We build packaging machines, and next year's range needs a new motor for its horizontal servo axes. We want a low-inertia AC servo motor that bolts straight onto our existing machine plates and runs from our existing drives.

1. Output: 3.5 kW at 3,500 rpm, 4,000 rpm top speed, 10.7 N m held continuously at standstill and 24.3 N m peak.
2. Rotor inertia no more than 0.0009 kg m², because the axes start and stop all day.
3. Cogging no more than 0.2 N m from peak to peak.
4. Drive: 325 V DC link, up to 18 A rms continuous and 55 A rms peak per phase. It has an input for an over-temperature contact in the winding.
5. Feedback that the drive reads: 1,024 sine and cosine periods a turn, absolute over 4,096 turns, with no homing after power-off.
6. Mounting: IEC 60072 flange FF165, with a 130 j6 pilot and four 12 mm holes on a 165 mm circle, at normal run-out.
7. Shaft end: 28 j6, ending 60 mm ahead of the flange face, with an 8 x 7 x 40 key and an M10 end hole. Our couplings use up to 50 mm of it.
8. Radial load of 800 N at the middle of the shaft end at top speed, for 20,000 hours.
9. Our cables end in two size 16 bayonet plugs, one for power and one for feedback, with coupling rings 34.3 mm across.
10. With plugs fitted, no more than 190 mm behind the flange face, 160 mm wide and 200 mm high. Mass up to 11 kg.
11. Full rating in air at 40 °C without a fan, on an aluminium plate of 305 x 305 x 12.7 mm. Protection IP50.
12. No holding brake.
13. Volume: 8,000 a year. The maker is a series builder of electric motors. Dedicated dies and moulds are acceptable, but there is no soldering or crimping once the housing is on: only plugs and screws.

**Design reasoning**

**What the ratings ask of the rotor**

3.5 kW at 3,500 rpm is 3,500 / 366.5 = 9.5 N m, so the continuous case is 10.7 N m at standstill. Torque grows with rotor diameter squared times length, and inertia with the fourth power times length. The length and inertia limits therefore bracket the diameter.

| Choice | Alternative at the brief's limits | Why it loses |
|---|---|---|
| Rotor 64.6 mm across, stack 51 mm | 80 mm across, 33 mm long | Core and magnets rise from 0.00059 to 0.00090 kg m²; with the rest, about 0.00106 |
| | 50 mm across, 85 mm long | Adds 34 mm: 204 mm behind the flange |
| One-piece toothed ring, wound by needle | Twelve loose teeth | Easier to wind, but twelve stacks must form a true bore round a 0.7 mm gap |
| Receptacles facing the shaft end | Facing rearward | The 34 mm block and 14 mm flange and barrel reach 178 mm, leaving 12 mm for plug and cable |
| Bearing seats in cast-in steel rings | Seats bored in aluminium | Over a 90 K rise the 72 mm seat opens by 11e-6 x 72 x 90 = 0.07 mm |

The inertia is 0.00039 for the core, 0.00020 for the magnets and about 0.00016 for the rest: 0.00075 kg m².

**Fitting the winding to the drive**

Eight poles face twelve teeth with one coil each. Every coil has 116 turns of 0.85 mm wire, with four coils in parallel per phase, in star. The estimated constant is 0.66 N m per ampere rms.

- Standstill: 10.7 / 0.66 = 16.2 A, so 4.05 A in each wire of 0.567 mm², or 7.1 A/mm². Held at the worst angle, one phase carries the crest: 22.9 A, 10.1 A/mm² and twice the mean heat, whose effect is still to be worked out.
- Top speed: 0.66 x 0.816 x 419 rad/s = 226 V crest between lines, under the 325 V link.
- With 100 turns, standstill would take 18.8 A, over the drive's limit. With 170, the crest would reach 331 V.
- Peak: 46 A would give 30 N m in unsaturated iron. Saturation brings the estimate to about 25 N m.

Four coils in series would need wire of 1.7 mm for the same copper loss. In a 2.6 mm slot mouth that leaves 0.45 mm a side for the needle's wall and all play.

**Magnets that do not cog or fly off**

Eight poles and twelve teeth cog 24 times a turn. Two rows of crowned magnets are offset by 7.5 degrees, half of that period, so their cogging largely cancels. A moulded spacer keyed to the core sets the offset. Estimated cogging is 0.1 N m.

At 4,000 rpm a 14 g magnet pulls outward with 0.014 x 0.030 x 419² = 74 N. Over 20 x 25 mm of adhesive that is 0.15 MPa. A 0.3 mm glass-fibre band over each row is the second hold.

**Bearings sized by the way in**

The rotor goes in from the front after both end housings are screwed on, and both bearing seats centre it over the last 16 mm. The front shoulder must therefore pass 64.6 mm. It is 65.5 mm, and a 6306 bearing, 72 mm outside, still gets a shoulder 3.2 mm high. A 62 mm bearing would leave no way through. The rear 6205, 52 mm outside, passes the 66 mm stator bore.

With 800 N acting 46 mm ahead of the front bearing's centre and 110 mm between centres:

- Front: 800 x 156 / 110 = 1,135 N. With a catalogue rating of about 28 kN, (28 / 1.135)³ million turns is over 60,000 hours at 4,000 rpm.
- Rear: 335 N.
- Shaft: 36.8 N m on 30 mm is 14 MPa. The circlip groove ahead of it, 28.6 mm at its root, sees 13 MPa, or 65 with a notch factor of 5; C45 endures about 250.
- Key: 24.3 / 0.014 = 1,740 N on 32 x 3 mm is 18 MPa.

A bevelled retaining ring wedges the front outer ring against its shoulder, so the shaft has one fixed end. The rear outer ring slides. Between the bearings the aluminium grows about 0.11 mm more than the steel, and a wave spring follows at 100 to 160 N.

**Getting the heat and torque out of the stack**

An extruded shell is shrunk onto the laminations with 0.22 mm of interference. At 110 °C expansion takes 0.13 mm and the top of the bore's tolerance 0.04, so more than 0.04 mm remains. Even 0.04 mm puts roughly 21 MPa in the 5 mm wall and 1.6 MPa on the seat. With friction of 0.13 it holds about 290 N m, against 24.3. The stack's outside still needs a tolerance: each 0.01 mm under size costs about 70 N m. Resin fills the winding and carries its heat to the shell.

Rated loss is estimated at 230 W, which brings the shell to about 106 °C. That leaves 9 degrees to the encoder's 115 °C limit, before its own 1 W and the shaft's heat. Rubbing seals would add tens of watts, so both bearings have non-contact seals and there is no shaft seal.

**Pieces and how they are made**

At 8,000 a year, dies pay for the castings, mouldings and stampings.

| Piece | Material | Process and what it asks |
|---|---|---|
| Front bell, rear housing, bearing cap, connector block | A380 | Die cast: draft, cored thick places, 0.5 mm stock on turned faces |
| Bearing rings | S355 | Turned from tube, cast in, bored with the casting |
| Shell | 6063-T6 | Extruded: constant section; bored in one chucking |
| Rear cover | DC01, 1.52 mm | Blanked and pressed; a crown clears the encoder |
| Laminations | M400-50A, 0.5 mm | Progressive die |
| End rings, magnet spacer | PPS-GF40 | Injection moulded |
| Slot liners | PET film faced with aramid paper | Die cut, folded hot |
| Terminals | Brass C260 | Headed from wire, knurled, tinned |
| Connection board | FR4 | Four layers of heavy copper |
| Shaft with core | C45 | Turned, milled, ground |
| Gaskets under cover and block | Silicone sponge | Die cut, squeezed from 1.5 to 1 mm |

Bearings, magnets, encoder, receptacles, board sockets, thermal switches, circlips, wave spring, O-rings and screws are bought.

**No soldering in a closed motor**

The 24 coil ends go to pins on the rear end ring. A ring-shaped board joins them into three phases and a star point. It is soldered and tested on the bench, then buried in resin with only two keyed sockets standing out. Three thermal switches, one per phase, are in series in the resin.

The connector block is wired beforehand. Its phase, sensor and encoder plugs and an earth lug drop through a window in the rear housing. The receptacles are 38.5 mm apart, which leaves 4.2 mm between coupling rings; each ring clears the shell by 0.55 mm. Ahead of the receptacles, 115 mm remains to the machine plate for plugs and cable bends.

**Order of assembly, and getting back in**

1. Stack, insulate, wind, connect and test the stator.
2. Drop it into the hot shell and pot it.
3. Screw on the front bell and rear housing, each with a dowel and an O-ring.
4. Bond and band the magnets, magnetise, balance, and press on both bearings.
5. Insert the rotor and fit the retaining ring.
6. Fit the spring, cap and encoder from the rear.
7. Fit the block, push in its plugs, screw down the earth lug, store the encoder angle and close the cover.

Eight cover screws give access to the encoder and plugs. Changing a bearing means taking the motor off the machine, removing the encoder and the retaining ring, and drawing the rotor out forwards; the encoder angle is then stored again.

**Check against the brief**

| Need | Verdict |
|---|---|
| 1 Output | To be tested; estimates reach both torques, but 25 N m against 24.3 at peak needs a field calculation with saturation before release |
| 2 Inertia | Met: 0.00075 kg m² |
| 3 Cogging | To be tested; estimate 0.1 N m |
| 4 Drive | Currents to be tested; estimates are 16.2 A at standstill and about 46 A at peak. Over-temperature contact met |
| 5 Feedback | Periods and turns met by the bought encoder; its data protocol and 8 V supply to be checked against the drive |
| 6 Flange | Holes and pilot met. The front bell's pilot has the limits of j6, +0.014/-0.011; js6, ±0.0125, is a band just as wide but would miss by 0.0015 mm at its lower limit. Run-out to be tested |
| 7 Shaft end | Met; 53 mm of seat |
| 8 Radial load | To be tested: bearing fatigue and shaft stress allow it, but grease life at the bearings' temperature must be worked out against 20,000 hours, and the grease changed if it falls short |
| 9 Plugs | Met on shell size; the tolerances of shell and block must still be summed against the 0.55 mm under the coupling rings; pin layouts to be checked against the cables |
| 10 Envelope and mass | Met: 170 mm behind the flange, 144 wide, 178 high with plugs; 9.8 kg, to be weighed |
| 11 Heat, IP50 | Not shown: temperatures of the encoder, and of the hottest phase at standstill, to be worked out, then a heat run and a dust test |
| 12 No brake | Met |
| 13 Volume, closing work | Met |

Three trade-offs stay open. The encoder's heat margin is thin, so its temperature must be calculated before the first motors' heat run; above 115 °C it needs a better heat path or a higher rating. The non-contact seals save friction heat but give no protection from oil or water at the shaft, so the buyer must say whether either reaches it. The shaft seat has no shoulder, so couplings must be clamped in place; the buyer has yet to confirm that theirs can be.

design.py (build123d, millimetres) builds the pieces and their assembly, and ends with product, the parts list, where each made piece names the folder of its shop programs. Its other words: bodies: what moves as one, the first standing still; joins: how the copies of a body hold; joints: a tree, each at 0 in the pose drawn; cables: drawn only; order: each copy with the way it comes from, and how far; show: about six seconds of the product at work; stands: false if it is held, hung or bolted down; mounted: what a wall, door or bench holds; part_of: the larger machine; in_place: wound, tied or threaded where it sits; yearly: how many are made in a year; spec: the ratings, loads, sizes and flows of such a product; drives: what moves each axis; tolerances: datums, sizes and fits that matter, by piece. Part 1 of 3:

FILE: design.py
"""Low-inertia AC servo motor, 165 mm frame: 3.5 kW, 10.7 N m, with absolute encoder.


In the pieces Z runs along the shaft toward the rear, Y is up and X across.
A name that ends in _Z is a distance behind the flange face."""
import functools
import math

from build123d import *


# ---- Frame
FRAME = 143.5
HALF = FRAME / 2
DRAFT, PIN_DRAFT, CORE_DRAFT = 1.5, 2, 3
STOCK = 0.5  # on the machined faces of castings
LEAD_IN = 0.5
NOSE_R = 0.4  # inside corners of turned pieces
TIE_ACROSS, TIE_OUT = 41, 65  # eight screws at each end of the shell
FRONT_TIE, REAR_TIE = (6, 12.5), (5, 10)  # thread, depth
DOWEL_AT, DOWEL_D, DOWEL_L, DOWEL_SUNK = (23.5, -68), 3, 10, 6
DOWEL_PILOT = (2.9, 7.5)  # drilled ahead of the reamer
DOWEL_HOLE_D, DOWEL_HOLE_L = 3.2, 5
PITCH = {3: 0.5, 4: 0.7, 5: 0.8, 6: 1, 10: 1.5}
TAP_DRILL = {3: 2.5, 4: 3.3, 5: 4.2, 6: 5, 10: 8.5}
CLEAR = {3: 3.4, 4: 4.5, 5: 5.5, 6: 6.6}
GASKET_T, GASKET_GAP = 1.5, 1  # closed-cell silicone sponge, squeezed by a third
STOP_R, STOP_PLAY = 3.1, 0.2  # pads under the screws set that gap and earth the cover and the block

# ---- Front end bell: IEC 60072 FF165, pilot 130 j6
FLANGE_T, EAR_R = 14, 13.4
BOLT_CIRCLE, BOLT_HOLE_D = 165, 12
PILOT_D, PILOT_H = 130, 3.4
RECESS_D, RECESS_FLOOR_Z, HUB_D, SEAL_BORE_D = 119, 11, 83, 74
RIB_W, RIB_TOP_Z = 17, -1
RIB_STEP_L, RIB_STEP_Z = 3.5, -2.8  # each rib stands higher next to the hub
RIB_CORE, RIB_CORE_R, RIB_CORE_DEPTH = (15, 11), 52.5, 12
BELL_WEB_Z = 15
RIM_CORE_R, RIM_CORE_W, RIM_CORE_DEPTH, RIM_CORES, RIM_CORE_ARC = 68.1, 2.6, 9.5, 12, 25
EAR_CORE = ((56.5, 45.6), 3.2, 9)  # place, diameter, depth
NOTCH_FLOOR_Z, NOTCH_R, NOTCH_INNER_ANGLE, NOTCH_OUTER_ANGLE = 8.5, 5.6, 45, 20
SPIGOT_L, SPIGOT_WALL, SPIGOT_PLAY = 6, 3.5, 0.04
CORD_D, GROOVE_W, GROOVE_DEPTH, GROOVE_FROM = 1.5, 2.15, 1.2, 1.5  # O-ring on each spigot

# ---- Shell
SHELL_END_Z = 130
SHELL_L = SHELL_END_Z - FLANGE_T
STEP, STEP_R, EDGE_R = 47.5, 10, 3  # the hollow corners clear the mounting bolts
FLUTE_FROM, FLUTE_MID, FLUTE_TO, FLUTE_DEPTH = 19, 27, 35, 5
FRONT_BORE_D, STATOR_BORE_D = 132, 133
LABEL, LABEL_R, LABEL_T = (36, 19), 3, 0.2
LABEL_PLACES = [(-1, 108, 3), (1, 104, 0)]  # side, z, height
SERIAL_LABEL, SERIAL_LABEL_R, SERIAL_LABEL_Z, SERIAL_LABEL_ANGLE = (28, 8), 1, 3.5, -81  # on the wall of the flange's recess

# ---- Bearings: ISO 15 6306 in front, 6205 behind, both C3 with non-contact seals, each in a cast-in steel ring
FRONT_BEARING, FRONT_BEARING_Z = (30, 72, 19), 6.5
REAR_BEARING, REAR_BEARING_Z = (25, 52, 15), 118.5
SHOULDER_Z, REAR_CLIP_Z = FRONT_BEARING_Z + FRONT_BEARING[2], REAR_BEARING_Z + REAR_BEARING[2]
FRONT_RING_D, FRONT_RING_Z, FRONT_RING_L, SHOULDER_D = 79, 1, 27.5, 65.5
REAR_RING_D, REAR_RING_Z, REAR_RING_L = 57, 116.5, 24
RING_STOCK = 0.5  # a ring is cast in on a mandrel with this stock in its bore, and is bored in the casting
KEYING_W, KEYING_DEPTH = 4, 0.8  # the groove that locks a ring in its casting
FRONT_SEAT_D, REAR_SEAT_D = FRONT_BEARING[1] - 0.005, REAR_BEARING[1] + 0.02  # K6, G6
# A bevelled retaining ring wedges the front bearing against its shoulder, and seats between half and full depth of its groove
BORE_CLIP_D, BORE_CLIP_T, BORE_CLIP_EDGE, BORE_CLIP_BEVEL = 75, 2.5, 1.9, 15  # as seated
BORE_GROOVE_D, BORE_GROOVE_W, BORE_GROOVE_BAND = 76.5, 2, 0.05  # at its root; the band is its bevel's, from the shoulder
FRONT_CLIP = (28.6, 1.6, 1.5)  # DIN 471 30
REAR_CLIP = (23.9, 1.3, 1.2)  # DIN 471 25
# The rear bearing slides in a plain bore; its spring takes up the clearance of both bearings, and with tolerances and heat presses with 100 to 160 N
WAVE_H, WAVE_T, WAVE_SQUEEZE, WAVES = 3.5, 0.75, 0.2, 3

# ---- Stator: 12 teeth
TEETH, SHEETS, SHEET_T = 12, 102, 0.5
STACK_Z, STACK_L = 45, SHEETS * SHEET_T
STACK_END_Z = STACK_Z + STACK_L
SHRINK_FIT = 0.22  # the shell goes on at 160 C; at 110 C and the top of H7 it is still 0.04 tight and holds 300 N m
AIR_BORE_D, TOOTH_W, TIP_X, TOOTH_X, YOKE_X, SLOT_MOUTH = 66, 11, 33.6, 36, 58, 2.6
PEG_X, PEG_HOLE_D, PEG_D, PEG_L, PEGS = 62.5, 3, 3.05, 3, 4
PEG_DIAMOND = (2.2, 4.4)  # pegs are tight only along the rim, so an end ring centres itself however it has shrunk
LINER_T, LINER_R, LINER_FLAP, LINER_LAP = 0.25, 0.5, 3, 2.6  # the lap stands out of each end of the stack
# 0.66 N m an ampere; at rated output 135 W in the copper and 95 W in iron and bearings bring the shell to 106 C in air of 40
COIL_FROM, COIL_TO, COIL_GAP, WIRE_D, TURNS = 36.7, 57.5, 2.4, 0.85, 116
COIL_INSIDE = TOOTH_W + 2 * LINER_T
END_RING_D, END_RING_T, SADDLE_R, CHEEK_T, CHEEK_PLAY = 130, 2.8, 1.2, 2, 0.1
SADDLE_H = END_RING_T + SADDLE_R
INNER_CHEEK, WALL_H = (15.4, 8), 14.5  # width, height; the outer wall carries the board
POST_X, POST_Y, POST_D, POST_H, TAIL_H = 61.5, 6.5, 4.4, 10.5, 11
PIN_D, PIN_L, PIN_SUNK, PIN_HOLE_D = 1.6, 13.5, 6.5, 1.59
BOARD_Z, BOARD_T, BOARD_D, BOARD_BORE, BOARD_PIN_HOLE = STACK_END_Z + WALL_H, 1.6, 131, 72, 2
BOARD_TOP_Z = BOARD_Z + BOARD_T
SWITCH, SWITCH_X, SWITCH_TEETH = (8, 6, 3), 43, (3, 4, 5)  # a thermal switch on the end of one coil of each phase
RESIN_FROM_Z, RESIN_TO_Z, RESIN_SKIN = 29.5, 115.5, 0.2

# ---- Sockets on the connection board and their plugs
HEADER_H, HEADER_WALL, HEADER_DEPTH, HEADER_PIN_L, HEADER_PIN_OUT, HEADER_PLAY = 18, 1.2, 11, 8, 3, 0.1
PLUG_HEAD, LATCH_W, LATCH_T, LATCH_L, BARB = 11, 4, 1, 17, 0.5
PHASE_HEADER, PHASE_PINS, PHASE_PITCH, PHASE_PIN_D, PHASE_AT = (25, 10), 3, 7.5, 2, (5, 49.5)
SENSOR_HEADER, SENSOR_PINS, SENSOR_PITCH, SENSOR_PIN_D = (10, 6), 2, 3, 0.8
SENSOR_R, SENSOR_ANGLE, SENSOR_FOOT = 49, 120, (8, 4)  # its foot goes through a slot in the board

# ---- Rotor: shaft end 28 j6, 60 out of the flange, key DIN 6885 A 8 x 7 x 40, end hole DIN 332 D M10
# The seat is 53 long and blends into the bearing's journal ahead of the flange; it has no shoulder, so hubs are clamped on it
SHAFT_D, SHAFT_OUT, SHAFT_CHAMFER, SHAFT_STEP_Z, SHAFT_BLEND = 28, 60, 1, -4.5, 2.5
END_THREAD, END_CONE_D = 22, 12.5
KEY, KEYWAY_DEPTH, KEYWAY_END_Z = (8, 7, 40), 4, -12
KEYWAY_W = KEY[0] - 0.03  # P9
SEAT_FIT = 0.01  # k5 under the bearings
RELIEF_W, RELIEF_DEPTH = 2, 0.3
FRONT_NECK_D, COLLAR_D, COLLAR_T, CORE_D, REAR_NECK_D = 38, 59, 2, 56, 32
# Two rows of crowned magnets, half a cogging period apart, leave 0.1 N m of cogging from peak to peak
POLES, MAGNET_D, MAGNET_W, MAGNET_L, MAGNET_CROWN_R, GLUE_LINE, BAND_T = 8, 64, 20, 25, 22, 0.1, 0.3
STAGGER = 180 / math.lcm(POLES, TEETH)
SPACER_D, SPACER_T, SPACER_RIB_L, SPACER_PLAY = 61.6, 1.5, 7, 0.05  # its ribs place the magnets
SPACER_KEYWAY_W, SPACER_KEYWAY_DEPTH = 8, 1.5
CORE_L = 2 * MAGNET_L + SPACER_T
CORE_Z = STACK_Z + (STACK_L - CORE_L) / 2
SPACER_Z = CORE_Z + CORE_L / 2
STUB_D, STUB_Z, SHAFT_END_Z, STUB_THREAD, STUB_CONE_D = 12, 138, 156, 12, 7

# ---- Rear housing
HOUSING_L, PLATE_T, HOUSING_TAPER = 34.5, 4, 3.5
HOUSING_END_Z = SHELL_END_Z + HOUSING_L
DIAGONAL, LOBE, LOBE_R = 69.5, 35.5, 7
CREASE_W, CREASE_DEPTH, CREASE_L = 11, 2.5, 27  # the shell's flutes run out here
PAD_DRAFT = 0.8
WEB_Z, WEB_T, CAP_SEAT_Z, CAP_SEAT_D = 135, 4, 142, 82
REAR_HUB_D, REAR_LIP_D = 64, 54
PLUG_SLOT_R, PLUG_SLOT_W, PLUG_SLOT_ARC, PLUG_SLOT_ANGLE = 52, 18, 54, 95  # through the web
WINDOW, WINDOW_Z, WINDOW_R, WINDOW_FLOOR = (48, 17), 150.5, 5, 55
EARTH_R, EARTH_ANGLE, EARTH_BOSS_D = 50, 42, 10
COVER_SCREW_ACROSS, COVER_SCREW_OUT, COVER_THREAD = 28, 63, 10
ROOM_FLAT, ROOM_DIAGONAL, SCREW_BOSS_R, CORED_LEAD = 65.3, 63.3, 5.2, (2.9, 8.5)
SIDE_CORE, TOP_CORE = ((63.5, 29), 4.6, 18), ((29.5, 65.5), 5.5, 21)  # place, diameter, depth
WALL_CORE, PAD_CORE = ((66.8, 17), 3.6, 7), ((5.5, 68.7), 3, 7)

# ---- Rear cover
COVER_T, COVER_Z = 1.52, HOUSING_END_Z + GASKET_GAP
COVER_GASKET_BORE_D = 124.6
CROWN_R, CROWN_H, CROWN_BEND = 48, 3, 3
BEAD_FLOOR, BEAD_RIM_R, BEAD_DEPTH = (54, 58), 61.5, 3  # a sunk ring between crown and rim

# ---- Bearing cap and encoder
CAP_T, CAP_BORE_D, CAP_SPIGOT_D, CAP_SCREW_R = 3.5, 44, 51.97, 35
CAP_SPIGOT_L = CAP_SEAT_Z - (REAR_BEARING_Z + REAR_BEARING[2] + WAVE_H)
ENCODER_Z, ENCODER_L, ENCODER_D, ENCODER_NOSE_D = 139.5, 27, 50, 42
ENCODER_HUB_D, ENCODER_HUB_END = 20, 3
PLUG, PLUG_Y, PLUG_Z, PLUG_WAYS, PLUG_PITCH, PLUG_GRIP = (17, 8, 4), 24, 156, 8, 2, 0.05
# The flexure is a gimbal: two tangent legs join the encoder to a ring, and two more, square to them, join the ring to the cap's posts.
# It is stiff in torsion only: 1 mm along the shaft takes 0.8 N, and 0.05 of run-out 3.5 N
FLEXURE_Z, FLEXURE_T, LEG_W, GIMBAL_RING = 149, 0.5, 2, (65, 74)
INNER_LEG_R, INNER_LEG_ROOT, OUTER_LEG_R, OUTER_LEG_ROOT, OUTER_LEG_EYE, EYE_D, CAP_POST_D = 28, -10, 39.5, 12, -19, 7, 8

# ---- Connector block; receptacles: bayonet, shell size 16, flange 31, holes 24.5
BLOCK_Y = HALF + GASKET_GAP
FOOT_W, FOOT_L, FOOT_T = 72, 34, 3
BLOCK_W, BLOCK_H, BLOCK_L, BLOCK_KNEE, BLOCK_REAR_W, BLOCK_REAR_H = 71, 32.3, 33, 14, 46, 22.5
BLOCK_DRAFT, BLOCK_EDGE_R = 1, 2.5
BLOCK_WALL, BLOCK_FRONT_T, BLOCK_ROOM_W = 2.5, 10, 64
CHANNEL_W = 6.8
BLOCK_SCREWS, BLOCK_THREAD = [(0, 4.5), (-32, 29), (32, 29)], 5.5  # x, z from the block's front face
SOCKET_X, SOCKET_Y, SOCKET_BORE_D, SOCKET_THREAD = 19.25, 16.7, 21.5, 6.2  # a plug's coupling ring of 34.3 clears the shell by 0.5
SOCKET_FLANGE, SOCKET_FLANGE_T, SOCKET_HOLES = 31, 2, 24.5
BARREL_D, BARREL_L, BARREL_BORE_D, SOCKET_TAIL_D, SOCKET_TAIL_L = 25.4, 12, 22.6, 21, 10
INSERT_D, INSERT_FACE, CONTACT_TIP, CONTACT_END = 19, -4, -11.5, 11
SOCKET_GASKET_T, SOCKET_GASKET_GAP = 0.8, 0.7
SOCKET_Z = SHELL_END_Z - SOCKET_GASKET_GAP
POWER_PIN_D, SIGNAL_PIN_D, CRIMP_WALL = 2.4, 1.4, 0.3
RETAINING_RIB, RETAINING_RIB_L = 0.5, 3  # on contacts and inserts


def tan(degrees):
    return math.tan(math.radians(degrees))


def polar(radius, degrees):
    return radius * math.cos(math.radians(degrees)), radius * math.sin(math.radians(degrees))


def circle_of(radius, count, start=0):
    return [polar(radius, start + 360 * k / count) for k in range(count)]


def turned(x, y, degrees):
    return polar(math.hypot(x, y), math.degrees(math.atan2(y, x)) + degrees)


def twofold(half):
    """The corners (x, y, ...) of the right half, and their mirror image."""
    return [*half, *[(-x, y, *rest) for x, y, *rest in reversed(half)]]


def fourfold(quarter):
    """The corners of the first quadrant, mirrored all round."""
    upper = twofold(quarter)
    return [*upper, *[(x, -y, *rest) for x, y, *rest in reversed(upper)]]


def eightfold(eighth):
    """The same, for corners that are also mirrored about the diagonal."""
    return fourfold([*eighth, *[(y, x, *rest) for x, y, *rest in reversed(eighth)]])


TIE_SCREWS = eightfold([(TIE_OUT, TIE_ACROSS)])
COVER_SCREWS = eightfold([(COVER_SCREW_OUT, COVER_SCREW_ACROSS)])
BOLT_HOLES = circle_of(BOLT_CIRCLE / 2, 4, 45)
CAP_SCREWS = circle_of(CAP_SCREW_R, 4, 45)
FLEXURE_SCREWS = [(side * OUTER_LEG_R, side * OUTER_LEG_EYE) for side in (1, -1)]
EARTH_AT = polar(EARTH_R, EARTH_ANGLE)
SOCKET_CORNERS = fourfold([(SOCKET_HOLES / 2, SOCKET_HOLES / 2)])
SOCKET_SCREWS = [(side * SOCKET_X + x, SOCKET_Y + y) for side in (1, -1) for x, y in SOCKET_CORNERS]
POWER_PINS = circle_of(5.4, 4, 45)  # earth, U, V, W
SIGNAL_PINS = [*circle_of(7.4, 11, 90), *circle_of(3.7, 5, 90), (0, 0)]
TOOTH_ANGLES = [360 / TEETH * (k + 0.5) for k in range(TEETH)]
ROW_ANGLES = [180 / POLES + side * STAGGER / 2 for side in (-1, 1)]  # the first pole of the front row and of the rear row


def outline(corners):
    """A closed sketch through corners (x, y) or (x, y, radius)."""
    with BuildSketch() as sketch:
        Polygon(*[corner[:2] for corner in corners], align=None)
        for x, y, *radius in corners:
            if radius and radius[0]:
                fillet(sketch.vertices().sort_by_distance((x, y, 0))[0], radius[0])
    return sketch.sketch


def section(corners):
    """A half section through corners (r, z) or (r, z, radius), to be revolved about Z."""
    return Plane.XZ * outline(corners)


def ring(inside_d, outside_d, z0, z1):
    return section([(inside_d / 2, z0), (outside_d / 2, z0), (outside_d / 2, z1), (inside_d / 2, z1)])


def arc_slot(radius, width, middle, arc):
    with BuildSketch() as slot:
        with BuildLine() as line:
            CenterArc((0, 0), radius, middle - arc / 2, arc)
        SlotArc(line.edge(), width)
    return slot.sketch


def drill_depth(d, thread):
    """How deep the full tap drill goes under a blind thread."""
    return thread + 2 * PITCH[d]


@functools.cache
def blind_hole(d, depth):
    """What a 118 degree drill takes, from z = 0 down."""
    with BuildPart() as hole:
        revolve(section([(0, 0), (d / 2, 0), (d / 2, -depth), (0, -depth - d / 2 / tan(59))]), Axis.Z)
    return hole.part


@functools.cache
def tapped_hole(d, thread):
    with BuildPart() as hole:
        Cylinder(d / 2, thread, align=(Align.CENTER, Align.CENTER, Align.MAX))
        add(blind_hole(TAP_DRILL[d], drill_depth(d, thread)))
    return hole.part


def core_pin(d, depth):
    """What a pin of the die keeps free, from z = 0 down."""
    with BuildPart() as pin:
        Cone(d / 2 - depth * tan(PIN_DRAFT), d / 2, depth, align=(Align.CENTER, Align.CENTER, Align.MAX))
    return pin.part


def spigot_profile(bore_d, face_z, way):
    """A bell's spigot with its O-ring groove, from the joint face to the tip: corners (r, z)."""
    r, root = (bore_d - SPIGOT_PLAY) / 2, bore_d / 2 - GROOVE_DEPTH
    steps = [(r, 0, NOSE_R), (r, GROOVE_FROM), (root, GROOVE_FROM), (root, GROOVE_FROM + GROOVE_W), (r, GROOVE_FROM + GROOVE_W),
             (r, SPIGOT_L - LEAD_IN), (r - LEAD_IN, SPIGOT_L)]
    return [(radius, face_z + way * along, *rest) for radius, along, *rest in steps]


# ------------------------------------------------------------------ front end bell
FRONT_KEYING_Z = 11  # along the ring
REAR_KEYING_Z = 9


def ring_outside(d, length, keying_z):
    """The outside of a bearing ring, front to rear."""
    r, root = d / 2, d / 2 - KEYING_DEPTH
    return [(r, 0), (r, keying_z), (root, keying_z), (root, keying_z + KEYING_W), (r, keying_z + KEYING_W), (r, length)]


def ring_room(d, length, keying_z, z):
    """The section that a bearing ring keeps free in its casting."""
    return section([(0, z), *[(r, z + along) for r, along in ring_outside(d, length, keying_z)], (0, z + length)])


def screw_notch():
    """One notch beside an ear: a round floor between two walls that open to the flange's edge."""
    half, lean = (NOTCH_INNER_ANGLE + NOTCH_OUTER_ANGLE) / 2, (NOTCH_INNER_ANGLE - NOTCH_OUTER_ANGLE) / 2
    dx, dy = polar(NOTCH_R / math.sin(math.radians(half)), lean - 90)
    x, y, top = TIE_ACROSS + dx, TIE_OUT + dy, HALF + 2
    return outline([(x, y, NOTCH_R), (x + (top - y) * tan(NOTCH_OUTER_ANGLE), top), (x - (top - y) * tan(NOTCH_INNER_ANGLE), top)])


@functools.cache
def front_bell_casting():
    front, back, tip = -PILOT_H - STOCK, FLANGE_T + STOCK, FLANGE_T + SPIGOT_L + STOCK
    hub_end, deep = FRONT_RING_Z + FRONT_RING_L, (RECESS_FLOOR_Z - front) * tan(CORE_DRAFT)
    pilot, spigot, inside = PILOT_D / 2 + STOCK, FRONT_BORE_D / 2 + STOCK, FRONT_BORE_D / 2 - SPIGOT_WALL
    with BuildPart() as bell:
        with BuildSketch(Plane.XY.offset(back)):
            RectangleRounded(FRAME, FRAME, EAR_R)
        extrude(amount=-FLANGE_T - 2 * STOCK, taper=DRAFT)
        # pilot, spigot and inner hub
        revolve(section([(0, front), (pilot, front), (pilot + 0.2, 0), (spigot + 0.2, FLANGE_T), (spigot, tip), (inside, tip),
                         (inside - 0.3, BELL_WEB_Z, 1.5), (HUB_D / 2 + 1.7, BELL_WEB_Z, 1.5), (HUB_D / 2 + 1, hub_end), (0, hub_end)]), Axis.Z)
        # recess between hub and pilot
        revolve(section([(HUB_D / 2, front), (RECESS_D / 2, front), (RECESS_D / 2 - deep, RECESS_FLOOR_Z, 2), (HUB_D / 2 + deep, RECESS_FLOOR_Z, 2)]),
                Axis.Z, mode=Mode.SUBTRACT)
        # four ribs, cored from inside
        with BuildSketch(Plane.XY.offset(RIB_TOP_Z)):
            with PolarLocations((HUB_D + RECESS_D) / 4, 4, 45):
                Rectangle((RECESS_D - HUB_D) / 2 + 4, RIB_W)
        extrude(amount=RECESS_FLOOR_Z - RIB_TOP_Z + 1, taper=-CORE_DRAFT)
        with BuildSketch(Plane.XY.offset(RIB_STEP_Z)):
            with PolarLocations(HUB_D / 2 + RIB_STEP_L, 4, 45):
                Rectangle(RIB_STEP_L + 2, RIB_W - 0.4, align=(Align.MAX, Align.CENTER))
        extrude(amount=RIB_TOP_Z - RIB_STEP_Z, taper=-CORE_DRAFT)
        with BuildSketch(Plane.XY.offset(BELL_WEB_Z)):
            with PolarLocations(RIB_CORE_R, 4, 45):
                RectangleRounded(*RIB_CORE, 3)
        extrude(amount=-RIB_CORE_DEPTH, taper=CORE_DRAFT, mode=Mode.SUBTRACT)
        # the rim is cored under the shell's wall
        with BuildSketch(Plane.XY.offset(back)):
            with PolarLocations(0, RIM_CORES):
                add(arc_slot(RIM_CORE_R, RIM_CORE_W, 180 / RIM_CORES, RIM_CORE_ARC))
        extrude(amount=-RIM_CORE_DEPTH, taper=PIN_DRAFT, mode=Mode.SUBTRACT)
        with Locations(*[(x, y, back) for x, y in eightfold(EAR_CORE[:1])]):
            add(core_pin(*EAR_CORE[1:]), mode=Mode.SUBTRACT)
        # screw notches
        with BuildSketch(Plane.XY.offset(NOTCH_FLOOR_Z)):
            notch = screw_notch()
            with PolarLocations(0, 4):
                add([notch, notch.mirror(Plane.YZ)])
        extrude(amount=-NOTCH_FLOOR_Z - 1, taper=-CORE_DRAFT, mode=Mode.SUBTRACT)
        # cored bolt holes and seal bore; room for the steel ring
        with Locations(*[(x, y, FLANGE_T / 2) for x, y in BOLT_HOLES]):
            Cone(BOLT_HOLE_D / 2 - 0.25, BOLT_HOLE_D / 2 - 0.8, FLANGE_T + 2 * STOCK, mode=Mode.SUBTRACT)
        lip = SEAL_BORE_D / 2 - STOCK
        revolve(section([(0, front), (lip + 0.25, front), (lip, FRONT_RING_Z), (0, FRONT_RING_Z)]), Axis.Z, mode=Mode.SUBTRACT)
        revolve(ring_room(FRONT_RING_D, FRONT_RING_L, FRONT_KEYING_Z, FRONT_RING_Z), Axis.Z, mode=Mode.SUBTRACT)
    return bell.part


PILOT_PROFILE = [(PILOT_D / 2 - LEAD_IN, -PILOT_H), (PILOT_D / 2, LEAD_IN - PILOT_H), (PILOT_D / 2, 0, NOSE_R)]
SEAL_BORE_PROFILE = [(SEAL_BORE_D / 2 + LEAD_IN, -PILOT_H), (SEAL_BORE_D / 2, LEAD_IN - PILOT_H), (SEAL_BORE_D / 2, FRONT_RING_Z)]


def make_front_end_bell():
    with BuildPart() as bell:
        add(front_bell_casting())
        # flange face, pilot and seal bore
        revolve(section([(0, -PILOT_H - 2), (0, FRONT_RING_Z), *reversed(SEAL_BORE_PROFILE), *PILOT_PROFILE, (FRAME, 0), (FRAME, -PILOT_H - 2)]),
                Axis.Z, mode=Mode.SUBTRACT)
        # joint face and spigot
        tip, inside = FLANGE_T + SPIGOT_L, FRONT_BORE_D / 2 - 2 * SPIGOT_WALL
        revolve(section([(FRAME, FLANGE_T), *spigot_profile(FRONT_BORE_D, FLANGE_T, 1), (inside, tip), (inside, tip + 2), (FRAME, tip + 2)]),
                Axis.Z, mode=Mode.SUBTRACT)
        with Locations(*BOLT_HOLES):
            Hole(BOLT_HOLE_D / 2)
        with Locations(*TIE_SCREWS):
            Hole(CLEAR[6] / 2)
        with Locations((*DOWEL_AT, FLANGE_T)):
            add(blind_hole(DOWEL_HOLE_D, DOWEL_HOLE_L), mode=Mode.SUBTRACT)
    return bell.part


def front_ring_bore():
    """Seat, retaining groove and shoulder, front to rear."""
    r, face, shoulder = FRONT_SEAT_D / 2, FRONT_BEARING_Z - FRONT_RING_Z, SHOULDER_D / 2
    root = BORE_GROOVE_D / 2
    mouth_z, root_z = (face - BORE_CLIP_EDGE + (radius - BORE_CLIP_D / 2) * tan(BORE_CLIP_BEVEL) for radius in (r, root))
    return [(r + 0.3, 0), (r, 0.3), (r, mouth_z), (root, root_z), (root, root_z + BORE_GROOVE_W), (r, root_z + BORE_GROOVE_W),
            (r, face + FRONT_BEARING[2], NOSE_R), (shoulder, face + FRONT_BEARING[2]), (shoulder, FRONT_RING_L)]


def front_ring_rough_bore():
    r, shoulder, floor = FRONT_BEARING[1] / 2 - RING_STOCK, SHOULDER_D / 2, SHOULDER_Z - FRONT_RING_Z - RING_STOCK
    return [(r, 0), (r, floor, NOSE_R), (shoulder, floor), (shoulder, FRONT_RING_L)]


def make_front_bearing_ring(bore=front_ring_bore):
    with BuildPart() as sleeve:
        revolve(section([*ring_outside(FRONT_RING_D, FRONT_RING_L, FRONT_KEYING_Z), *reversed(bore())]), Axis.Z)
    return sleeve.part


def rear_ring_bore():
    """A sliding seat, rear to front; the bearing comes in from the front."""
    r = REAR_SEAT_D / 2
    return [(r + LEAD_IN, REAR_RING_L), (r, REAR_RING_L - LEAD_IN), (r, 1), (r + 1, 0)]


def rear_ring_rough_bore():
    r = REAR_BEARING[1] / 2 - RING_STOCK
    return [(r, REAR_RING_L), (r, 1 + RING_STOCK), (REAR_SEAT_D / 2 + 1, 0)]


def make_rear_bearing_ring(bore=rear_ring_bore):
    with BuildPart() as sleeve:
        revolve(section([*ring_outside(REAR_RING_D, REAR_RING_L, REAR_KEYING_Z), *bore()]), Axis.Z)
    return sleeve.part


# ------------------------------------------------------------------ shell
SHELL_OUTLINE = fourfold([(HALF, FLUTE_FROM, 4), (HALF - FLUTE_DEPTH - 0.7, FLUTE_MID, 4), (HALF, FLUTE_TO, 2),
                          (HALF, STEP, EDGE_R), (STEP, STEP, STEP_R), (STEP, HALF, EDGE_R)])
SHELL_CHAMFER = 0.8  # leads the O-rings in
SHELL_BORE = [(STATOR_BORE_D / 2 + SHELL_CHAMFER, SHELL_L), (STATOR_BORE_D / 2, SHELL_L - SHELL_CHAMFER), (STATOR_BORE_D / 2, STACK_Z - FLANGE_T),
              (FRONT_BORE_D / 2, STACK_Z - FLANGE_T), (FRONT_BORE_D / 2, SHELL_CHAMFER), (FRONT_BORE_D / 2 + SHELL_CHAMFER, 0)]


def make_shell():
    with BuildPart() as shell:
        extrude(outline(SHELL_OUTLINE), SHELL_L)
        revolve(section([(0, SHELL_L), *SHELL_BORE, (0, 0)]), Axis.Z, mode=Mode.SUBTRACT)
        for z, turn, thread in ((SHELL_L, 0, REAR_TIE), (0, 180, FRONT_TIE)):
            with Locations(*[Location((x, y, z), (turn, 0, 0)) for x, y in TIE_SCREWS]):
                add(tapped_hole(*thread), mode=Mode.SUBTRACT)
            with Locations(Location((*DOWEL_AT, z), (turn, 0, 0))):
                Cylinder(DOWEL_D / 2, DOWEL_SUNK + 0.5, align=(Align.CENTER, Align.CENTER, Align.MAX), mode=Mode.SUBTRACT)
                add(blind_hole(*DOWEL_PILOT), mode=Mode.SUBTRACT)
    return shell.part


def make_warning_label():
    with BuildPart() as label:
        with BuildSketch():
            RectangleRounded(*LABEL, LABEL_R)
        extrude(amount=LABEL_T)
    return label.part


SERIAL_LABEL_BEND = RECESS_D / 2 - (SERIAL_LABEL_Z + PILOT_H + STOCK) * tan(CORE_DRAFT)


def make_serial_label():
    """Curved about Z to lie on the wall of the recess; the origin is the middle of its back."""
    with BuildPart() as label:
        with BuildSketch(Plane.YZ):
            RectangleRounded(*SERIAL_LABEL, SERIAL_LABEL_R)
        extrude(amount=-SERIAL_LABEL[1])
        with BuildSketch():
            with Locations((-SERIAL_LABEL_BEND, 0)):
                Circle(SERIAL_LABEL_BEND)
                Circle(SERIAL_LABEL_BEND - LABEL_T, mode=Mode.SUBTRACT)
        extrude(amount=SERIAL_LABEL[1], both=True, mode=Mode.INTERSECT)
    return label.part


# ------------------------------------------------------------------ rear housing; z = 0 is its joint face
WEB_FRONT = WEB_Z - SHELL_END_Z
WEB_BACK = WEB_FRONT + WEB_T
CAP_SEAT = CAP_SEAT_Z - SHELL_END_Z
HUB_END = REAR_RING_Z - SHELL_END_Z
COVER_SEAT = HOUSING_L + GASKET_GAP


def lobed_octagon(z):
    """The rear housing's outline at z: eight lobes for the cover screws, joined by flats and diagonals."""
    less = z * tan(HOUSING_TAPER)
    side, lobe, diagonal = HALF - less, LOBE - less, (DIAGONAL - less) * math.sqrt(2)
    return eightfold([(side, lobe, LOBE_R - less), (diagonal - lobe, lobe, 1 + less)])


def between_stops(play):
    """All of the cover face but the corners of its lobes"""
    r = STOP_R + play
    x, y = COVER_SCREW_OUT - r, COVER_SCREW_ACROSS - r
    return eightfold([(HALF, y), (x, y, r), (x, TIE_ACROSS)])


def crease(side, up, proud=2):
    """The wedge in which one flute of the shell runs out."""
    with BuildPart() as wedge:
        half = CREASE_W / 2 * (1 + proud / CREASE_DEPTH)
        with BuildSketch(Plane.XY.offset(-STOCK)):
            add(outline([(side * (HALF - CREASE_DEPTH), up * FLUTE_MID), (side * (HALF + proud), up * FLUTE_MID - half), (side * (HALF + proud), up * FLUTE_MID + half)]))
        rise = CREASE_DEPTH / CREASE_L - tan(HOUSING_TAPER)
        extrude(amount=CREASE_L + 3, dir=(side * rise, 0, 1))
    return wedge.part


def encoder_room():
    """Follows the outline round the bosses of the cover screws; the cap's seat stands on its floor"""
    back, seat = HOUSING_L, CAP_SEAT_D / 2
    boss_x, boss_y = COVER_SCREW_OUT - SCREW_BOSS_R, COVER_SCREW_ACROSS - SCREW_BOSS_R
    corners = eightfold([(ROOM_FLAT, boss_y, 2), (boss_x, boss_y, SCREW_BOSS_R), (boss_x, ROOM_DIAGONAL * math.sqrt(2) - boss_x, 2)])
    with BuildPart() as room:
        extrude(Plane.XY.offset(back) * outline(corners), back - WEB_BACK, dir=(0, 0, -1), taper=PIN_DRAFT)
        revolve(section([(0, WEB_BACK), (seat + 0.3, WEB_BACK), (seat, CAP_SEAT + STOCK), (0, CAP_SEAT + STOCK)]), Axis.Z, mode=Mode.SUBTRACT)
        fillet(room.faces().sort_by(Axis.Z)[0].edges(), 0.8)
    return room.part


@functools.cache
def rear_housing_casting():
    tip = -SPIGOT_L - STOCK
    spigot, inside, hub = STATOR_BORE_D / 2 + STOCK, STATOR_BORE_D / 2 - SPIGOT_WALL, REAR_HUB_D / 2
    grown = STOCK * tan(HOUSING_TAPER)
    with BuildPart() as housing:
        # body with its stops for the cover, screw plate and connector pad
        extrude(Plane.XY.offset(-STOCK) * outline(lobed_octagon(-STOCK)), COVER_SEAT + STOCK, taper=HOUSING_TAPER)
        extrude(Plane.XY.offset(HOUSING_L) * outline(between_stops(0)), GASKET_GAP, dir=(0, 0, 1), mode=Mode.SUBTRACT)
        plate = fourfold([(HALF + grown, STEP, EDGE_R), (STEP, STEP, STEP_R), (STEP, HALF + grown, EDGE_R)])
        extrude(Plane.XY.offset(-STOCK) * outline(plate), PLATE_T + STOCK, taper=HOUSING_TAPER)
        with BuildSketch(Plane.XY.offset(-STOCK)):
            with Locations((0, HALF + 2 * STOCK)):
                Rectangle(2 * LOBE + 0.2, 20, align=(Align.CENTER, Align.MAX))
        extrude(amount=HOUSING_L + STOCK, taper=PAD_DRAFT)
        for side, up in fourfold([(1, 1)]):
            add(crease(side, up), mode=Mode.SUBTRACT)
        # spigot and bearing hub
        revolve(section([(0, HUB_END), (hub + 1, HUB_END), (hub + 1, tip), (spigot, tip), (spigot + 0.2, 0), (0, 0)]), Axis.Z)
        revolve(section([(hub - 0.2, HUB_END), (inside + 0.6, HUB_END), (inside - 0.3, WEB_FRONT, 0.8), (hub + 0.7, WEB_FRONT, 2)]),
                Axis.Z, mode=Mode.SUBTRACT)
        # encoder room round the cap's seat
        add(encoder_room(), mode=Mode.SUBTRACT)
        with Locations((*EARTH_AT, WEB_BACK - 1)):
            Cone(EARTH_BOSS_D / 2 + 0.3, EARTH_BOSS_D / 2, CAP_SEAT + STOCK - WEB_BACK + 1, align=(Align.CENTER, Align.CENTER, Align.MIN))
        # the lobes are cored from both ends
        for (place, d, depth), pattern in ((SIDE_CORE, fourfold), (TOP_CORE, fourfold), (WALL_CORE, eightfold), (PAD_CORE, twofold)):
            with Locations(*[Location((x, y, -STOCK), (180, 0, 0)) for x, y in pattern([place])]):
                add(core_pin(d, depth), mode=Mode.SUBTRACT)
        with Locations(*[(x, y, COVER_SEAT) for x, y in COVER_SCREWS]):
            add(core_pin(*CORED_LEAD), mode=Mode.SUBTRACT)
        # the plugs reach the stator's sockets through the web
        with BuildSketch(Plane.XY.offset(WEB_FRONT)):
            add(arc_slot(PLUG_SLOT_R, PLUG_SLOT_W, PLUG_SLOT_ANGLE, PLUG_SLOT_ARC))
        extrude(amount=WEB_T + 2, dir=(0, 0, 1), taper=-CORE_DRAFT, mode=Mode.SUBTRACT)
        lip, ring_end = REAR_LIP_D / 2, HUB_END + REAR_RING_L
        revolve(section([(0, ring_end), (lip, ring_end), (lip + 0.2, CAP_SEAT + STOCK), (0, CAP_SEAT + STOCK)]), Axis.Z, mode=Mode.SUBTRACT)
        revolve(ring_room(REAR_RING_D, REAR_RING_L, REAR_KEYING_Z, HUB_END), Axis.Z, mode=Mode.SUBTRACT)
    return housing.part


def make_rear_housing():
    with BuildPart() as housing:
        add(rear_housing_casting())
        # joint face and spigot
        inside = STATOR_BORE_D / 2 - 2 * SPIGOT_WALL
        revolve(section([(FRAME, 0), *spigot_profile(STATOR_BORE_D, 0, -1), (inside, -SPIGOT_L), (inside, HUB_END), (FRAME, HUB_END)]), Axis.Z, mode=Mode.SUBTRACT)
        # cap seat
        revolve(ring(0, 2 * EARTH_R + EARTH_BOSS_D + 2, CAP_SEAT, CAP_SEAT + 1), Axis.Z, mode=Mode.SUBTRACT)
        # connector pad and its window
        pad = Plane((0, HALF, 0), x_dir=(1, 0, 0), z_dir=(0, 1, 0))
        with BuildSketch(pad):
            Rectangle(FRAME, 3 * HOUSING_L)
        extrude(amount=2, mode=Mode.SUBTRACT)
        with BuildSketch(pad):
            with Locations((0, SHELL_END_Z - WINDOW_Z)):
                RectangleRounded(*WINDOW, WINDOW_R)
        extrude(amount=WINDOW_FLOOR - HALF, mode=Mode.SUBTRACT)
        with Locations(*[pad.location * Pos(x, -z) for x, z in BLOCK_SCREWS]):
            add(tapped_hole(3, BLOCK_THREAD), mode=Mode.SUBTRACT)
        # screw and dowel holes
        with Locations(*[(x, y, COVER_SEAT) for x, y in COVER_SCREWS]):
            add(tapped_hole(4, COVER_THREAD), mode=Mode.SUBTRACT)
        with Locations(*[(x, y, PLATE_T / 2) for x, y in TIE_SCREWS]):
            Hole(CLEAR[5] / 2, PLATE_T)
        with Locations(*[(x, y, WEB_BACK) for x, y in [*CAP_SCREWS, EARTH_AT]]):
            Hole(2, WEB_T + 1)
        with Locations(Location((*DOWEL_AT, 0), (180, 0, 0))):
            add(blind_hole(DOWEL_HOLE_D, DOWEL_HOLE_L), mode=Mode.SUBTRACT)
    return housing.part


def crown_line(lift):
    """The cover's inner face (lift 0) or outer face (lift COVER_T), from the axis outward."""
    line = [(0, CROWN_H), (CROWN_R, CROWN_H), *[(r, -BEAD_DEPTH) for r in BEAD_FLOOR], (BEAD_RIM_R, 0), (FRAME, 0)]
    slopes = [math.atan2(b[1] - a[1], b[0] - a[0]) for a, b in zip(line, line[1:])]
    bends = [(r - lift * math.tan((before + after) / 2), z + lift, CROWN_BEND + (lift if after < before else COVER_T - lift))
             for (r, z), before, after in zip(line[1:], slopes, slopes[1:])]
    return [(0, CROWN_H + lift), *bends, (FRAME, lift)]


def make_rear_cover():
    with BuildPart() as cover:
        revolve(section([*crown_line(0), *reversed(crown_line(COVER_T))]), Axis.Z)
        extrude(outline(lobed_octagon(HOUSING_L)), CROWN_H + BEAD_DEPTH, both=True, mode=Mode.INTERSECT)
        with Locations(*COVER_SCREWS):
            Hole(CLEAR[4] / 2)
    return cover.part


def cover_gasket_outline():
    """It passes inside the screws and their stops"""
    (side, _, _), (x1, y1, _), *_ = lobed_octagon(HOUSING_L)
    (_, y), (x, _, r), *_ = between_stops(STOP_PLAY)
    return eightfold([(side, y, 0.5), (x, y, r), (x, x1 + y1 - x, 0.5)])


def make_cover_gasket():
    with BuildPart() as gasket:
        extrude(outline(cover_gasket_outline()), GASKET_T, dir=(0, 0, 1))
        Hole(COVER_GASKET_BORE_D / 2)
    return gasket.part


@functools.cache
def bearing_cap_casting():
    """z = 0 is the face that seats on the housing"""
    tip, spigot, rim, bore = -CAP_SPIGOT_L - STOCK, CAP_SPIGOT_D / 2 + STOCK, CAP_SEAT_D / 2, CAP_BORE_D / 2
    with BuildPart() as cap:
        revolve(section([(bore - 0.3, tip), (spigot, tip), (spigot + 0.2, -STOCK, 0.8), (rim, -STOCK), (rim - 0.2, CAP_T, 0.8), (bore + 0.3, CAP_T, 0.8)]), Axis.Z)
        # two ears with the posts for the encoder's flexure
        with BuildSketch(Plane.XY.offset(-STOCK)):
            for x, y in FLEXURE_SCREWS:
                SlotCenterPoint((0.9 * x, 0.9 * y), (x, y), CAP_POST_D + 3)
        extrude(amount=CAP_T + STOCK, taper=CORE_DRAFT)
        with Locations(*[(x, y, CAP_T - 1) for x, y in FLEXURE_SCREWS]):
            Cone(CAP_POST_D / 2 + 0.3, CAP_POST_D / 2, FLEXURE_Z - CAP_SEAT_Z - CAP_T + 1, align=(Align.CENTER, Align.CENTER, Align.MIN))
    return cap.part


CAP_PROFILE = [(CAP_SPIGOT_D / 2 - 0.3, -CAP_SPIGOT_L), (CAP_SPIGOT_D / 2, 0.3 - CAP_SPIGOT_L), (CAP_SPIGOT_D / 2, 0, NOSE_R)]


def make_bearing_cap():
    with BuildPart() as cap:
        add(bearing_cap_casting())
        revolve(section([(0, -CAP_SPIGOT_L - 1), (0, -CAP_SPIGOT_L), *CAP_PROFILE, (CAP_SEAT_D, 0), (CAP_SEAT_D, -CAP_SPIGOT_L - 1)]), Axis.Z, mode=Mode.SUBTRACT)
        with Locations(*CAP_SCREWS):
            Hole(CLEAR[4] / 2)
        with Locations(*FLEXURE_SCREWS):
            Hole(1.5)
    return cap.part


# ------------------------------------------------------------------ connector block; the origin lies under the middle of its front face
FOOT_PLANE = Plane((0, 0, 0), x_dir=(-1, 0, 0), z_dir=(0, 1, 0))  # its y runs toward the rear


def block_roof(drop):
    """All that lies above the roof, let down by drop."""
    slope = (BLOCK_H - BLOCK_REAR_H) / (BLOCK_L - BLOCK_KNEE)
    top, far = BLOCK_H - drop, 2 * BLOCK_L
    side = outline([(-far, top), (BLOCK_KNEE, top, 3), (far, top - slope * (far - BLOCK_KNEE)), (far, 2 * BLOCK_H), (-far, 2 * BLOCK_H)])
    with BuildPart() as above:
        extrude(Plane.ZY * side, FOOT_W, both=True)
    return above.part


@functools.cache
def block_room():
    """The hollow of the block, open below"""
    half, rear, end = BLOCK_ROOM_W / 2, BLOCK_REAR_W / 2 - 1.3, BLOCK_L - BLOCK_WALL
    plan = [(half, BLOCK_FRONT_T, 1.2), (half, BLOCK_KNEE + 1.5, 2), (rear, end, 2)]
    with BuildPart() as room:
        extrude(FOOT_PLANE * outline(twofold(plan)), BLOCK_H, dir=(0, 1, 0), taper=DRAFT)
        add(block_roof(BLOCK_WALL), mode=Mode.SUBTRACT)
    return room.part


@functools.cache
def block_outside():
    plan = [(BLOCK_W / 2, -2, 0), (BLOCK_W / 2, BLOCK_KNEE, 4), (BLOCK_REAR_W / 2, BLOCK_L, 4)]
    with BuildPart() as block:
        extrude(FOOT_PLANE * outline(twofold(plan)), BLOCK_H + 1, dir=(0, 1, 0), taper=BLOCK_DRAFT)
        add(block_roof(0), mode=Mode.SUBTRACT)
        walls = block.faces().filter_by(lambda face: abs(face.normal_at().Y) < 0.1 and face.center().Z > 0)
        fillet(walls.edges().filter_by(lambda edge: edge.bounding_box().min.Y > BLOCK_H / 2), BLOCK_EDGE_R)
        with BuildSketch(FOOT_PLANE):
            with Locations((0, FOOT_L)):
                RectangleRounded(FOOT_W, 2 * FOOT_L, 3, align=(Align.CENTER, Align.MAX))
        extrude(amount=FOOT_T, taper=DRAFT)
        split(bisect_by=Plane.XY, keep=Keep.TOP)
        # stops under the screws
        with BuildSketch(FOOT_PLANE):
            with Locations(*BLOCK_SCREWS):
                Circle(STOP_R)
        extrude(amount=-GASKET_GAP, taper=CORE_DRAFT)
        # the channel down to the front screw
        with BuildSketch(FOOT_PLANE.offset(FOOT_T)):
            SlotCenterPoint((0, 0), BLOCK_SCREWS[0], CHANNEL_W)
        extrude(amount=BLOCK_H, taper=-BLOCK_DRAFT, mode=Mode.SUBTRACT)
    return block.part


def socket_cores():
    """The two bores behind the receptacles"""
    with BuildPart() as cores:
        with Locations((SOCKET_X, SOCKET_Y), (-SOCKET_X, SOCKET_Y)):
            Cone(SOCKET_BORE_D / 2 + 0.5, SOCKET_BORE_D / 2, BLOCK_FRONT_T + 2, rotation=(0, 0, 90), align=(Align.CENTER, Align.CENTER, Align.MIN))
    return cores.part


def connector_block_casting():
    with BuildPart() as block:
        add(block_outside())
        add([block_room(), socket_cores()], mode=Mode.SUBTRACT)
    return block.part


def make_connector_block():
    with BuildPart() as block:
        add(connector_block_casting())
        with Locations(*[Location((x, y, 0), (180, 0, 0)) for x, y in SOCKET_SCREWS]):
            add(tapped_hole(3, SOCKET_THREAD), mode=Mode.SUBTRACT)
        with BuildSketch(FOOT_PLANE):
            with Locations(*BLOCK_SCREWS):
                Circle(CLEAR[3] / 2)
        extrude(amount=FOOT_T, both=True, mode=Mode.SUBTRACT)
    return block.part


def block_gasket_outline():
    """Seen from below, with a notch for each stop"""
    (_, front), _, (x, z) = BLOCK_SCREWS
    half, r = BLOCK_W / 2, STOP_R + STOP_PLAY
    return twofold([(r, front + r, r - 0.1), (r, 0, 0.5), (half, 0, 0.5), (half, z - r, 0.5), (x - r, z - r, r - 0.1), (x - r, FOOT_L, 0.5)])


def make_block_gasket():
    with BuildPart() as gasket:
        with BuildSketch():
            add(outline(block_gasket_outline()))
            with Locations((0, WINDOW_Z - SHELL_END_Z)):
                RectangleRounded(*WINDOW, WINDOW_R, mode=Mode.SUBTRACT)
        extrude(amount=GASKET_T)
    return gasket.part


def make_receptacle():
    """z = 0 is the back of the flange."""
    mouth = -SOCKET_FLANGE_T - BARREL_L
    with BuildPart() as receptacle:
        with BuildSketch():
            RectangleRounded(SOCKET_FLANGE, SOCKET_FLANGE, 3)
            with Locations(*SOCKET_CORNERS):
                Circle(CLEAR[3] / 2, mode=Mode.SUBTRACT)
        extrude(amount=-SOCKET_FLANGE_T)
        revolve(section([(0, mouth), (BARREL_D / 2 - 0.3, mouth), (BARREL_D / 2, mouth + 0.3), (BARREL_D / 2, 0), (SOCKET_TAIL_D / 2, 0),
                         (SOCKET_TAIL_D / 2, SOCKET_TAIL_L), (0, SOCKET_TAIL_L)]), Axis.Z)
        # three bayonet pins
        for angle in (45, 165, 285):
            with Locations(Location((*polar(BARREL_D / 2, angle), mouth + 4.5), (0, 0, angle))):
                Cylinder(1, 2.6, rotation=(0, 90, 0))
        revolve(section([(0, mouth), (BARREL_BORE_D / 2, mouth), (BARREL_BORE_D / 2, INSERT_FACE), (INSERT_D / 2, INSERT_FACE),
                         (INSERT_D / 2, SOCKET_TAIL_L), (0, SOCKET_TAIL_L)]), Axis.Z, mode=Mode.SUBTRACT)
        revolve(ring(0, INSERT_D + 2 * RETAINING_RIB, 0, RETAINING_RIB_L), Axis.Z, mode=Mode.SUBTRACT)
        # five keyways polarise the plug
        with BuildSketch(Plane.XY.offset(mouth)):
            for angle in (90, 20, -45, -125, 175):
                with Locations(Location(polar(BARREL_BORE_D / 2, angle), angle)):
                    Rectangle(1.2, 3 if angle == 90 else 1.6)
        extrude(amount=INSERT_FACE - mouth - 1, mode=Mode.SUBTRACT)
    return receptacle.part


def make_insert(pins):
    """pins: (x, y, diameter)"""
    with BuildPart() as insert:
        revolve(section([(0, INSERT_FACE - 1), (BARREL_BORE_D / 2, INSERT_FACE - 1), (BARREL_BORE_D / 2, INSERT_FACE), (INSERT_D / 2, INSERT_FACE),
                         (INSERT_D / 2, SOCKET_TAIL_L), (0, SOCKET_TAIL_L)]), Axis.Z)
        revolve(ring(0, INSERT_D + 2 * RETAINING_RIB, 0, RETAINING_RIB_L), Axis.Z)
        for x, y, d in pins:
            with Locations((x, y)):
                add(make_contact(d), mode=Mode.SUBTRACT)
    return insert.part


def make_power_insert():
    return make_insert([(x, y, POWER_PIN_D) for x, y in POWER_PINS])


def make_feedback_insert():
    return make_insert([(x, y, SIGNAL_PIN_D) for x, y in SIGNAL_PINS])


@functools.cache
def make_contact(d):
    with BuildPart() as contact:
        barrel = d / 2 + CRIMP_WALL
        revolve(section([(0, CONTACT_TIP), (d / 2, CONTACT_TIP, 0.4 * d), (d / 2, 0), (barrel, 0), (barrel, CONTACT_END), (0, CONTACT_END)]), Axis.Z)
        revolve(ring(0, 2 * (barrel + RETAINING_RIB), 0, RETAINING_RIB_L), Axis.Z)
    return contact.part

def make_receptacle_gasket():
    with BuildPart() as gasket:
        with BuildSketch():
            RectangleRounded(SOCKET_FLANGE, SOCKET_FLANGE, 3)
            Circle(SOCKET_BORE_D / 2, mode=Mode.SUBTRACT)
            with Locations(*SOCKET_CORNERS):
                Circle(CLEAR[3] / 2, mode=Mode.SUBTRACT)
        extrude(amount=SOCKET_GASKET_T)
    return gasket.part


# ------------------------------------------------------------------ stator; in the pieces of one tooth X runs outward from the shaft
def slot_side(x, gap):
    """Half the width of a tooth's share at x, less half a gap to its neighbour."""
    return x * tan(180 / TEETH) - gap / 2 / math.cos(math.pi / TEETH)


def tooth_side():
    """One flank of a T-shaped tooth, from inside the bore to the yoke."""
    start = AIR_BORE_D / 2 - 2
    return [(start, slot_side(start, SLOT_MOUTH)), (TIP_X, slot_side(TIP_X, SLOT_MOUTH)), (TOOTH_X, TOOTH_W / 2), (YOKE_X, TOOTH_W / 2)]


def stator_section():
    """The twelve teeth are joined in one ring and wound by needle"""
    with BuildSketch() as sheet:
        Circle((STATOR_BORE_D + SHRINK_FIT) / 2)
        RegularPolygon(YOKE_X, TEETH, major_radius=False, mode=Mode.SUBTRACT)
        with PolarLocations(0, TEETH, TOOTH_ANGLES[0]):
            Polygon(*[(x, -y) for x, y in tooth_side()], *reversed(tooth_side()), align=None)
        Circle(AIR_BORE_D / 2, mode=Mode.SUBTRACT)
        with PolarLocations(PEG_X, TEETH, TOOTH_ANGLES[0]):
            Circle(PEG_HOLE_D / 2, mode=Mode.SUBTRACT)
    return sheet.sketch


def make_lamination():
    with BuildPart() as lamination:
        extrude(stator_section(), SHEET_T)
    return lamination.part


def slot_wall(inset):
    """The corners of a slot that lies along X, from under one tooth's shoe to the other's, set in from the iron."""
    _, tip, heel, root = (Vector(*turned(x, -y, TOOTH_ANGLES[0])) for x, y in tooth_side())
    upper = [heel + (tip - heel).normalized() * LINER_FLAP, heel, root]
    line = [*upper, Vector(YOKE_X / math.cos(math.pi / TEETH), 0), *[Vector(corner.X, -corner.Y) for corner in reversed(upper)]]
    inward = [(b - a).normalized().cross(Vector(0, 0, 1)) for a, b in zip(line, line[1:])]
    mitres = [(a + b) / (1 + a.dot(b)) for a, b in zip([inward[0], *inward], [*inward, inward[-1]])]
    return [tuple(corner + mitre * inset)[:2] for corner, mitre in zip(line, mitres)]


@functools.cache
def make_slot_liner():
    """Lines a whole slot and springs against its walls; its flaps turn in under the tooth shoes. z = 0 is the middle of the stack."""
    def side(inset, radius):
        first, *bends, last = slot_wall(inset)
        return [first, *[(x, y, radius) for x, y in bends], last]
    with BuildPart() as liner:
        extrude(outline([*side(0, LINER_R + LINER_T), *reversed(side(LINER_T, LINER_R))]), STACK_L / 2 + LINER_LAP, both=True)
    return liner.part


WALL_X = COIL_TO + CHEEK_PLAY


@functools.cache
def make_end_ring():
    """Insulates one end of the stack, and overhangs the liners, which it traps. z = 0 lies on the stack."""
    cheek_x, (cheek_w, cheek_h) = COIL_FROM - CHEEK_PLAY - CHEEK_T / 2, INNER_CHEEK
    top = Plane.XY.offset(END_RING_T)
    with BuildPart() as end_ring:
        # a plate with the stack's slots, and its pegs
        with BuildSketch():
            Circle(END_RING_D / 2)
            RegularPolygon(YOKE_X, TEETH, major_radius=False, mode=Mode.SUBTRACT)
            with PolarLocations(0, TEETH, TOOTH_ANGLES[0]):
                Polygon(*[(x, -y) for x, y in tooth_side()], *reversed(tooth_side()), align=None)
            RegularPolygon(cheek_x - CHEEK_T / 2, TEETH, major_radius=False, mode=Mode.SUBTRACT)
        extrude(amount=END_RING_T)
        with BuildPart(mode=Mode.PRIVATE) as peg:
            r, (x, y) = PEG_D / 2, (size / 2 for size in PEG_DIAMOND)
            revolve(section([(0, 0), (r, 0), (r, LEAD_IN - PEG_L), (r - LEAD_IN, -PEG_L), (0, -PEG_L)]), Axis.Z)
            extrude(outline([(x, 0), (0, y), (-x, 0), (0, -y)]), PEG_L, dir=(0, 0, -1), mode=Mode.INTERSECT)
        with PolarLocations(PEG_X, PEGS, TOOTH_ANGLES[0]):
            add(peg.part)
        # outer wall
        with BuildSketch(top):
            RegularPolygon(WALL_X + CHEEK_T, TEETH, major_radius=False)
            RegularPolygon(WALL_X, TEETH, major_radius=False, mode=Mode.SUBTRACT)
        extrude(amount=WALL_H - END_RING_T, taper=1)
        # on each tooth a saddle for the coil and an inner cheek
        with BuildPart(mode=Mode.PRIVATE) as tooth:
            half = TOOTH_W / 2
            extrude(Plane.YZ.offset(cheek_x) * outline([(-half, 0), (half, 0), (half, SADDLE_H, SADDLE_R), (-half, SADDLE_H, SADDLE_R)]), YOKE_X - cheek_x)
            with BuildSketch(top):
                with Locations((cheek_x, 0)):
                    RectangleRounded(CHEEK_T, cheek_w, 0.6)
            extrude(amount=cheek_h - END_RING_T, taper=1)
        with PolarLocations(0, TEETH, TOOTH_ANGLES[0]):
            add(tooth.part)
        # terminal posts, and a notch for each end of a coil's wire
        with Locations(*[(x, y, END_RING_T) for x, y in terminal_places()]):
            Cone(POST_D / 2, POST_D / 2 - 0.15, POST_H - END_RING_T, align=(Align.CENTER, Align.CENTER, Align.MIN))
        with Locations(*[(x, y, POST_H) for x, y in terminal_places()]):
            Hole(PIN_HOLE_D / 2, PIN_SUNK)
        with BuildPart(mode=Mode.PRIVATE) as notches:
            with BuildSketch(Plane.YZ.offset(COIL_TO)):
                with Locations((POST_Y, POST_H), (-POST_Y, POST_H)):
                    Trapezoid(2.4, WALL_H - POST_H + 1, 85, rotation=180, align=(Align.CENTER, Align.MAX))
            extrude(amount=CHEEK_T + 2 * CHEEK_PLAY)
        with PolarLocations(0, TEETH, TOOTH_ANGLES[0]):
            add(notches.part, mode=Mode.SUBTRACT)
    return end_ring.part


def coil_build(x):
    """How thick the winding lies on a tooth at x."""
    return slot_side(x, COIL_GAP) - COIL_INSIDE / 2


@functools.cache
def make_coil():
    """Thicker toward the yoke; each end is wrapped round its terminal."""
    length = STACK_L + 2 * SADDLE_H
    with BuildPart() as coil:
        for x in (COIL_FROM, COIL_TO):
            build = coil_build(x)
            with BuildSketch(Plane.YZ.offset(x)):
                RectangleRounded(COIL_INSIDE + 2 * build, length + 2 * build, SADDLE_R + build)
        loft(ruled=True)
        with BuildSketch(Plane.YZ.offset(COIL_FROM)):
            RectangleRounded(COIL_INSIDE, length, SADDLE_R)
        extrude(amount=COIL_TO - COIL_FROM, mode=Mode.SUBTRACT)
        tail_z = STACK_L / 2 + TAIL_H
        with BuildSketch(Plane.YZ.offset(COIL_TO - 1)):
            with Locations((POST_Y, tail_z), (-POST_Y, tail_z)):
                Circle(WIRE_D / 2)
        extrude(amount=POST_X - COIL_TO + 1 - PIN_D / 2 - WIRE_D / 2)
        with BuildSketch(Plane.XY.offset(STACK_L / 2 + POST_H)):
            with Locations((POST_X, POST_Y), (POST_X, -POST_Y)):
                Circle(PIN_D / 2 + WIRE_D)
                Circle(PIN_D / 2, mode=Mode.SUBTRACT)
        extrude(amount=2 * WIRE_D)
    return coil.part


PIN_CHAMFER, PIN_KNURL = 0.3, (1, 5.5)  # the knurl, from and to, bites into the end ring's post


@functools.cache
def make_terminal():
    with BuildPart() as pin:
        Cylinder(PIN_D / 2, PIN_L, align=(Align.CENTER, Align.CENTER, Align.MIN))
        chamfer(pin.edges().filter_by(GeomType.CIRCLE), PIN_CHAMFER)
    return pin.part


def terminal_places():
    """Start and end of each coil, tooth by tooth."""
    return [turned(POST_X, side * POST_Y, angle) for angle in TOOTH_ANGLES for side in (-1, 1)]


def in_row(count, pitch):
    return [pitch * (k - (count - 1) / 2) for k in range(count)]


PHASE_HOLES = [(PHASE_AT[0] + x, PHASE_AT[1]) for x in in_row(PHASE_PINS, PHASE_PITCH)]
PHASE_HOLE_D = PHASE_PIN_D + 0.3
SENSOR_AT = Location(polar(SENSOR_R, SENSOR_ANGLE), SENSOR_ANGLE - 90)
SENSOR_SLOT = [size + 0.1 for size in SENSOR_FOOT]


@functools.cache
def make_connection_board():
    with BuildPart() as board:
        with BuildSketch():
            Circle(BOARD_D / 2)
            Circle(BOARD_BORE / 2, mode=Mode.SUBTRACT)
            with Locations(*terminal_places()):
                Circle(BOARD_PIN_HOLE / 2, mode=Mode.SUBTRACT)
            with Locations(*PHASE_HOLES):
                Circle(PHASE_HOLE_D / 2, mode=Mode.SUBTRACT)
            with Locations(SENSOR_AT):
                SlotOverall(*SENSOR_SLOT, mode=Mode.SUBTRACT)
        extrude(amount=BOARD_T)
    return board.part
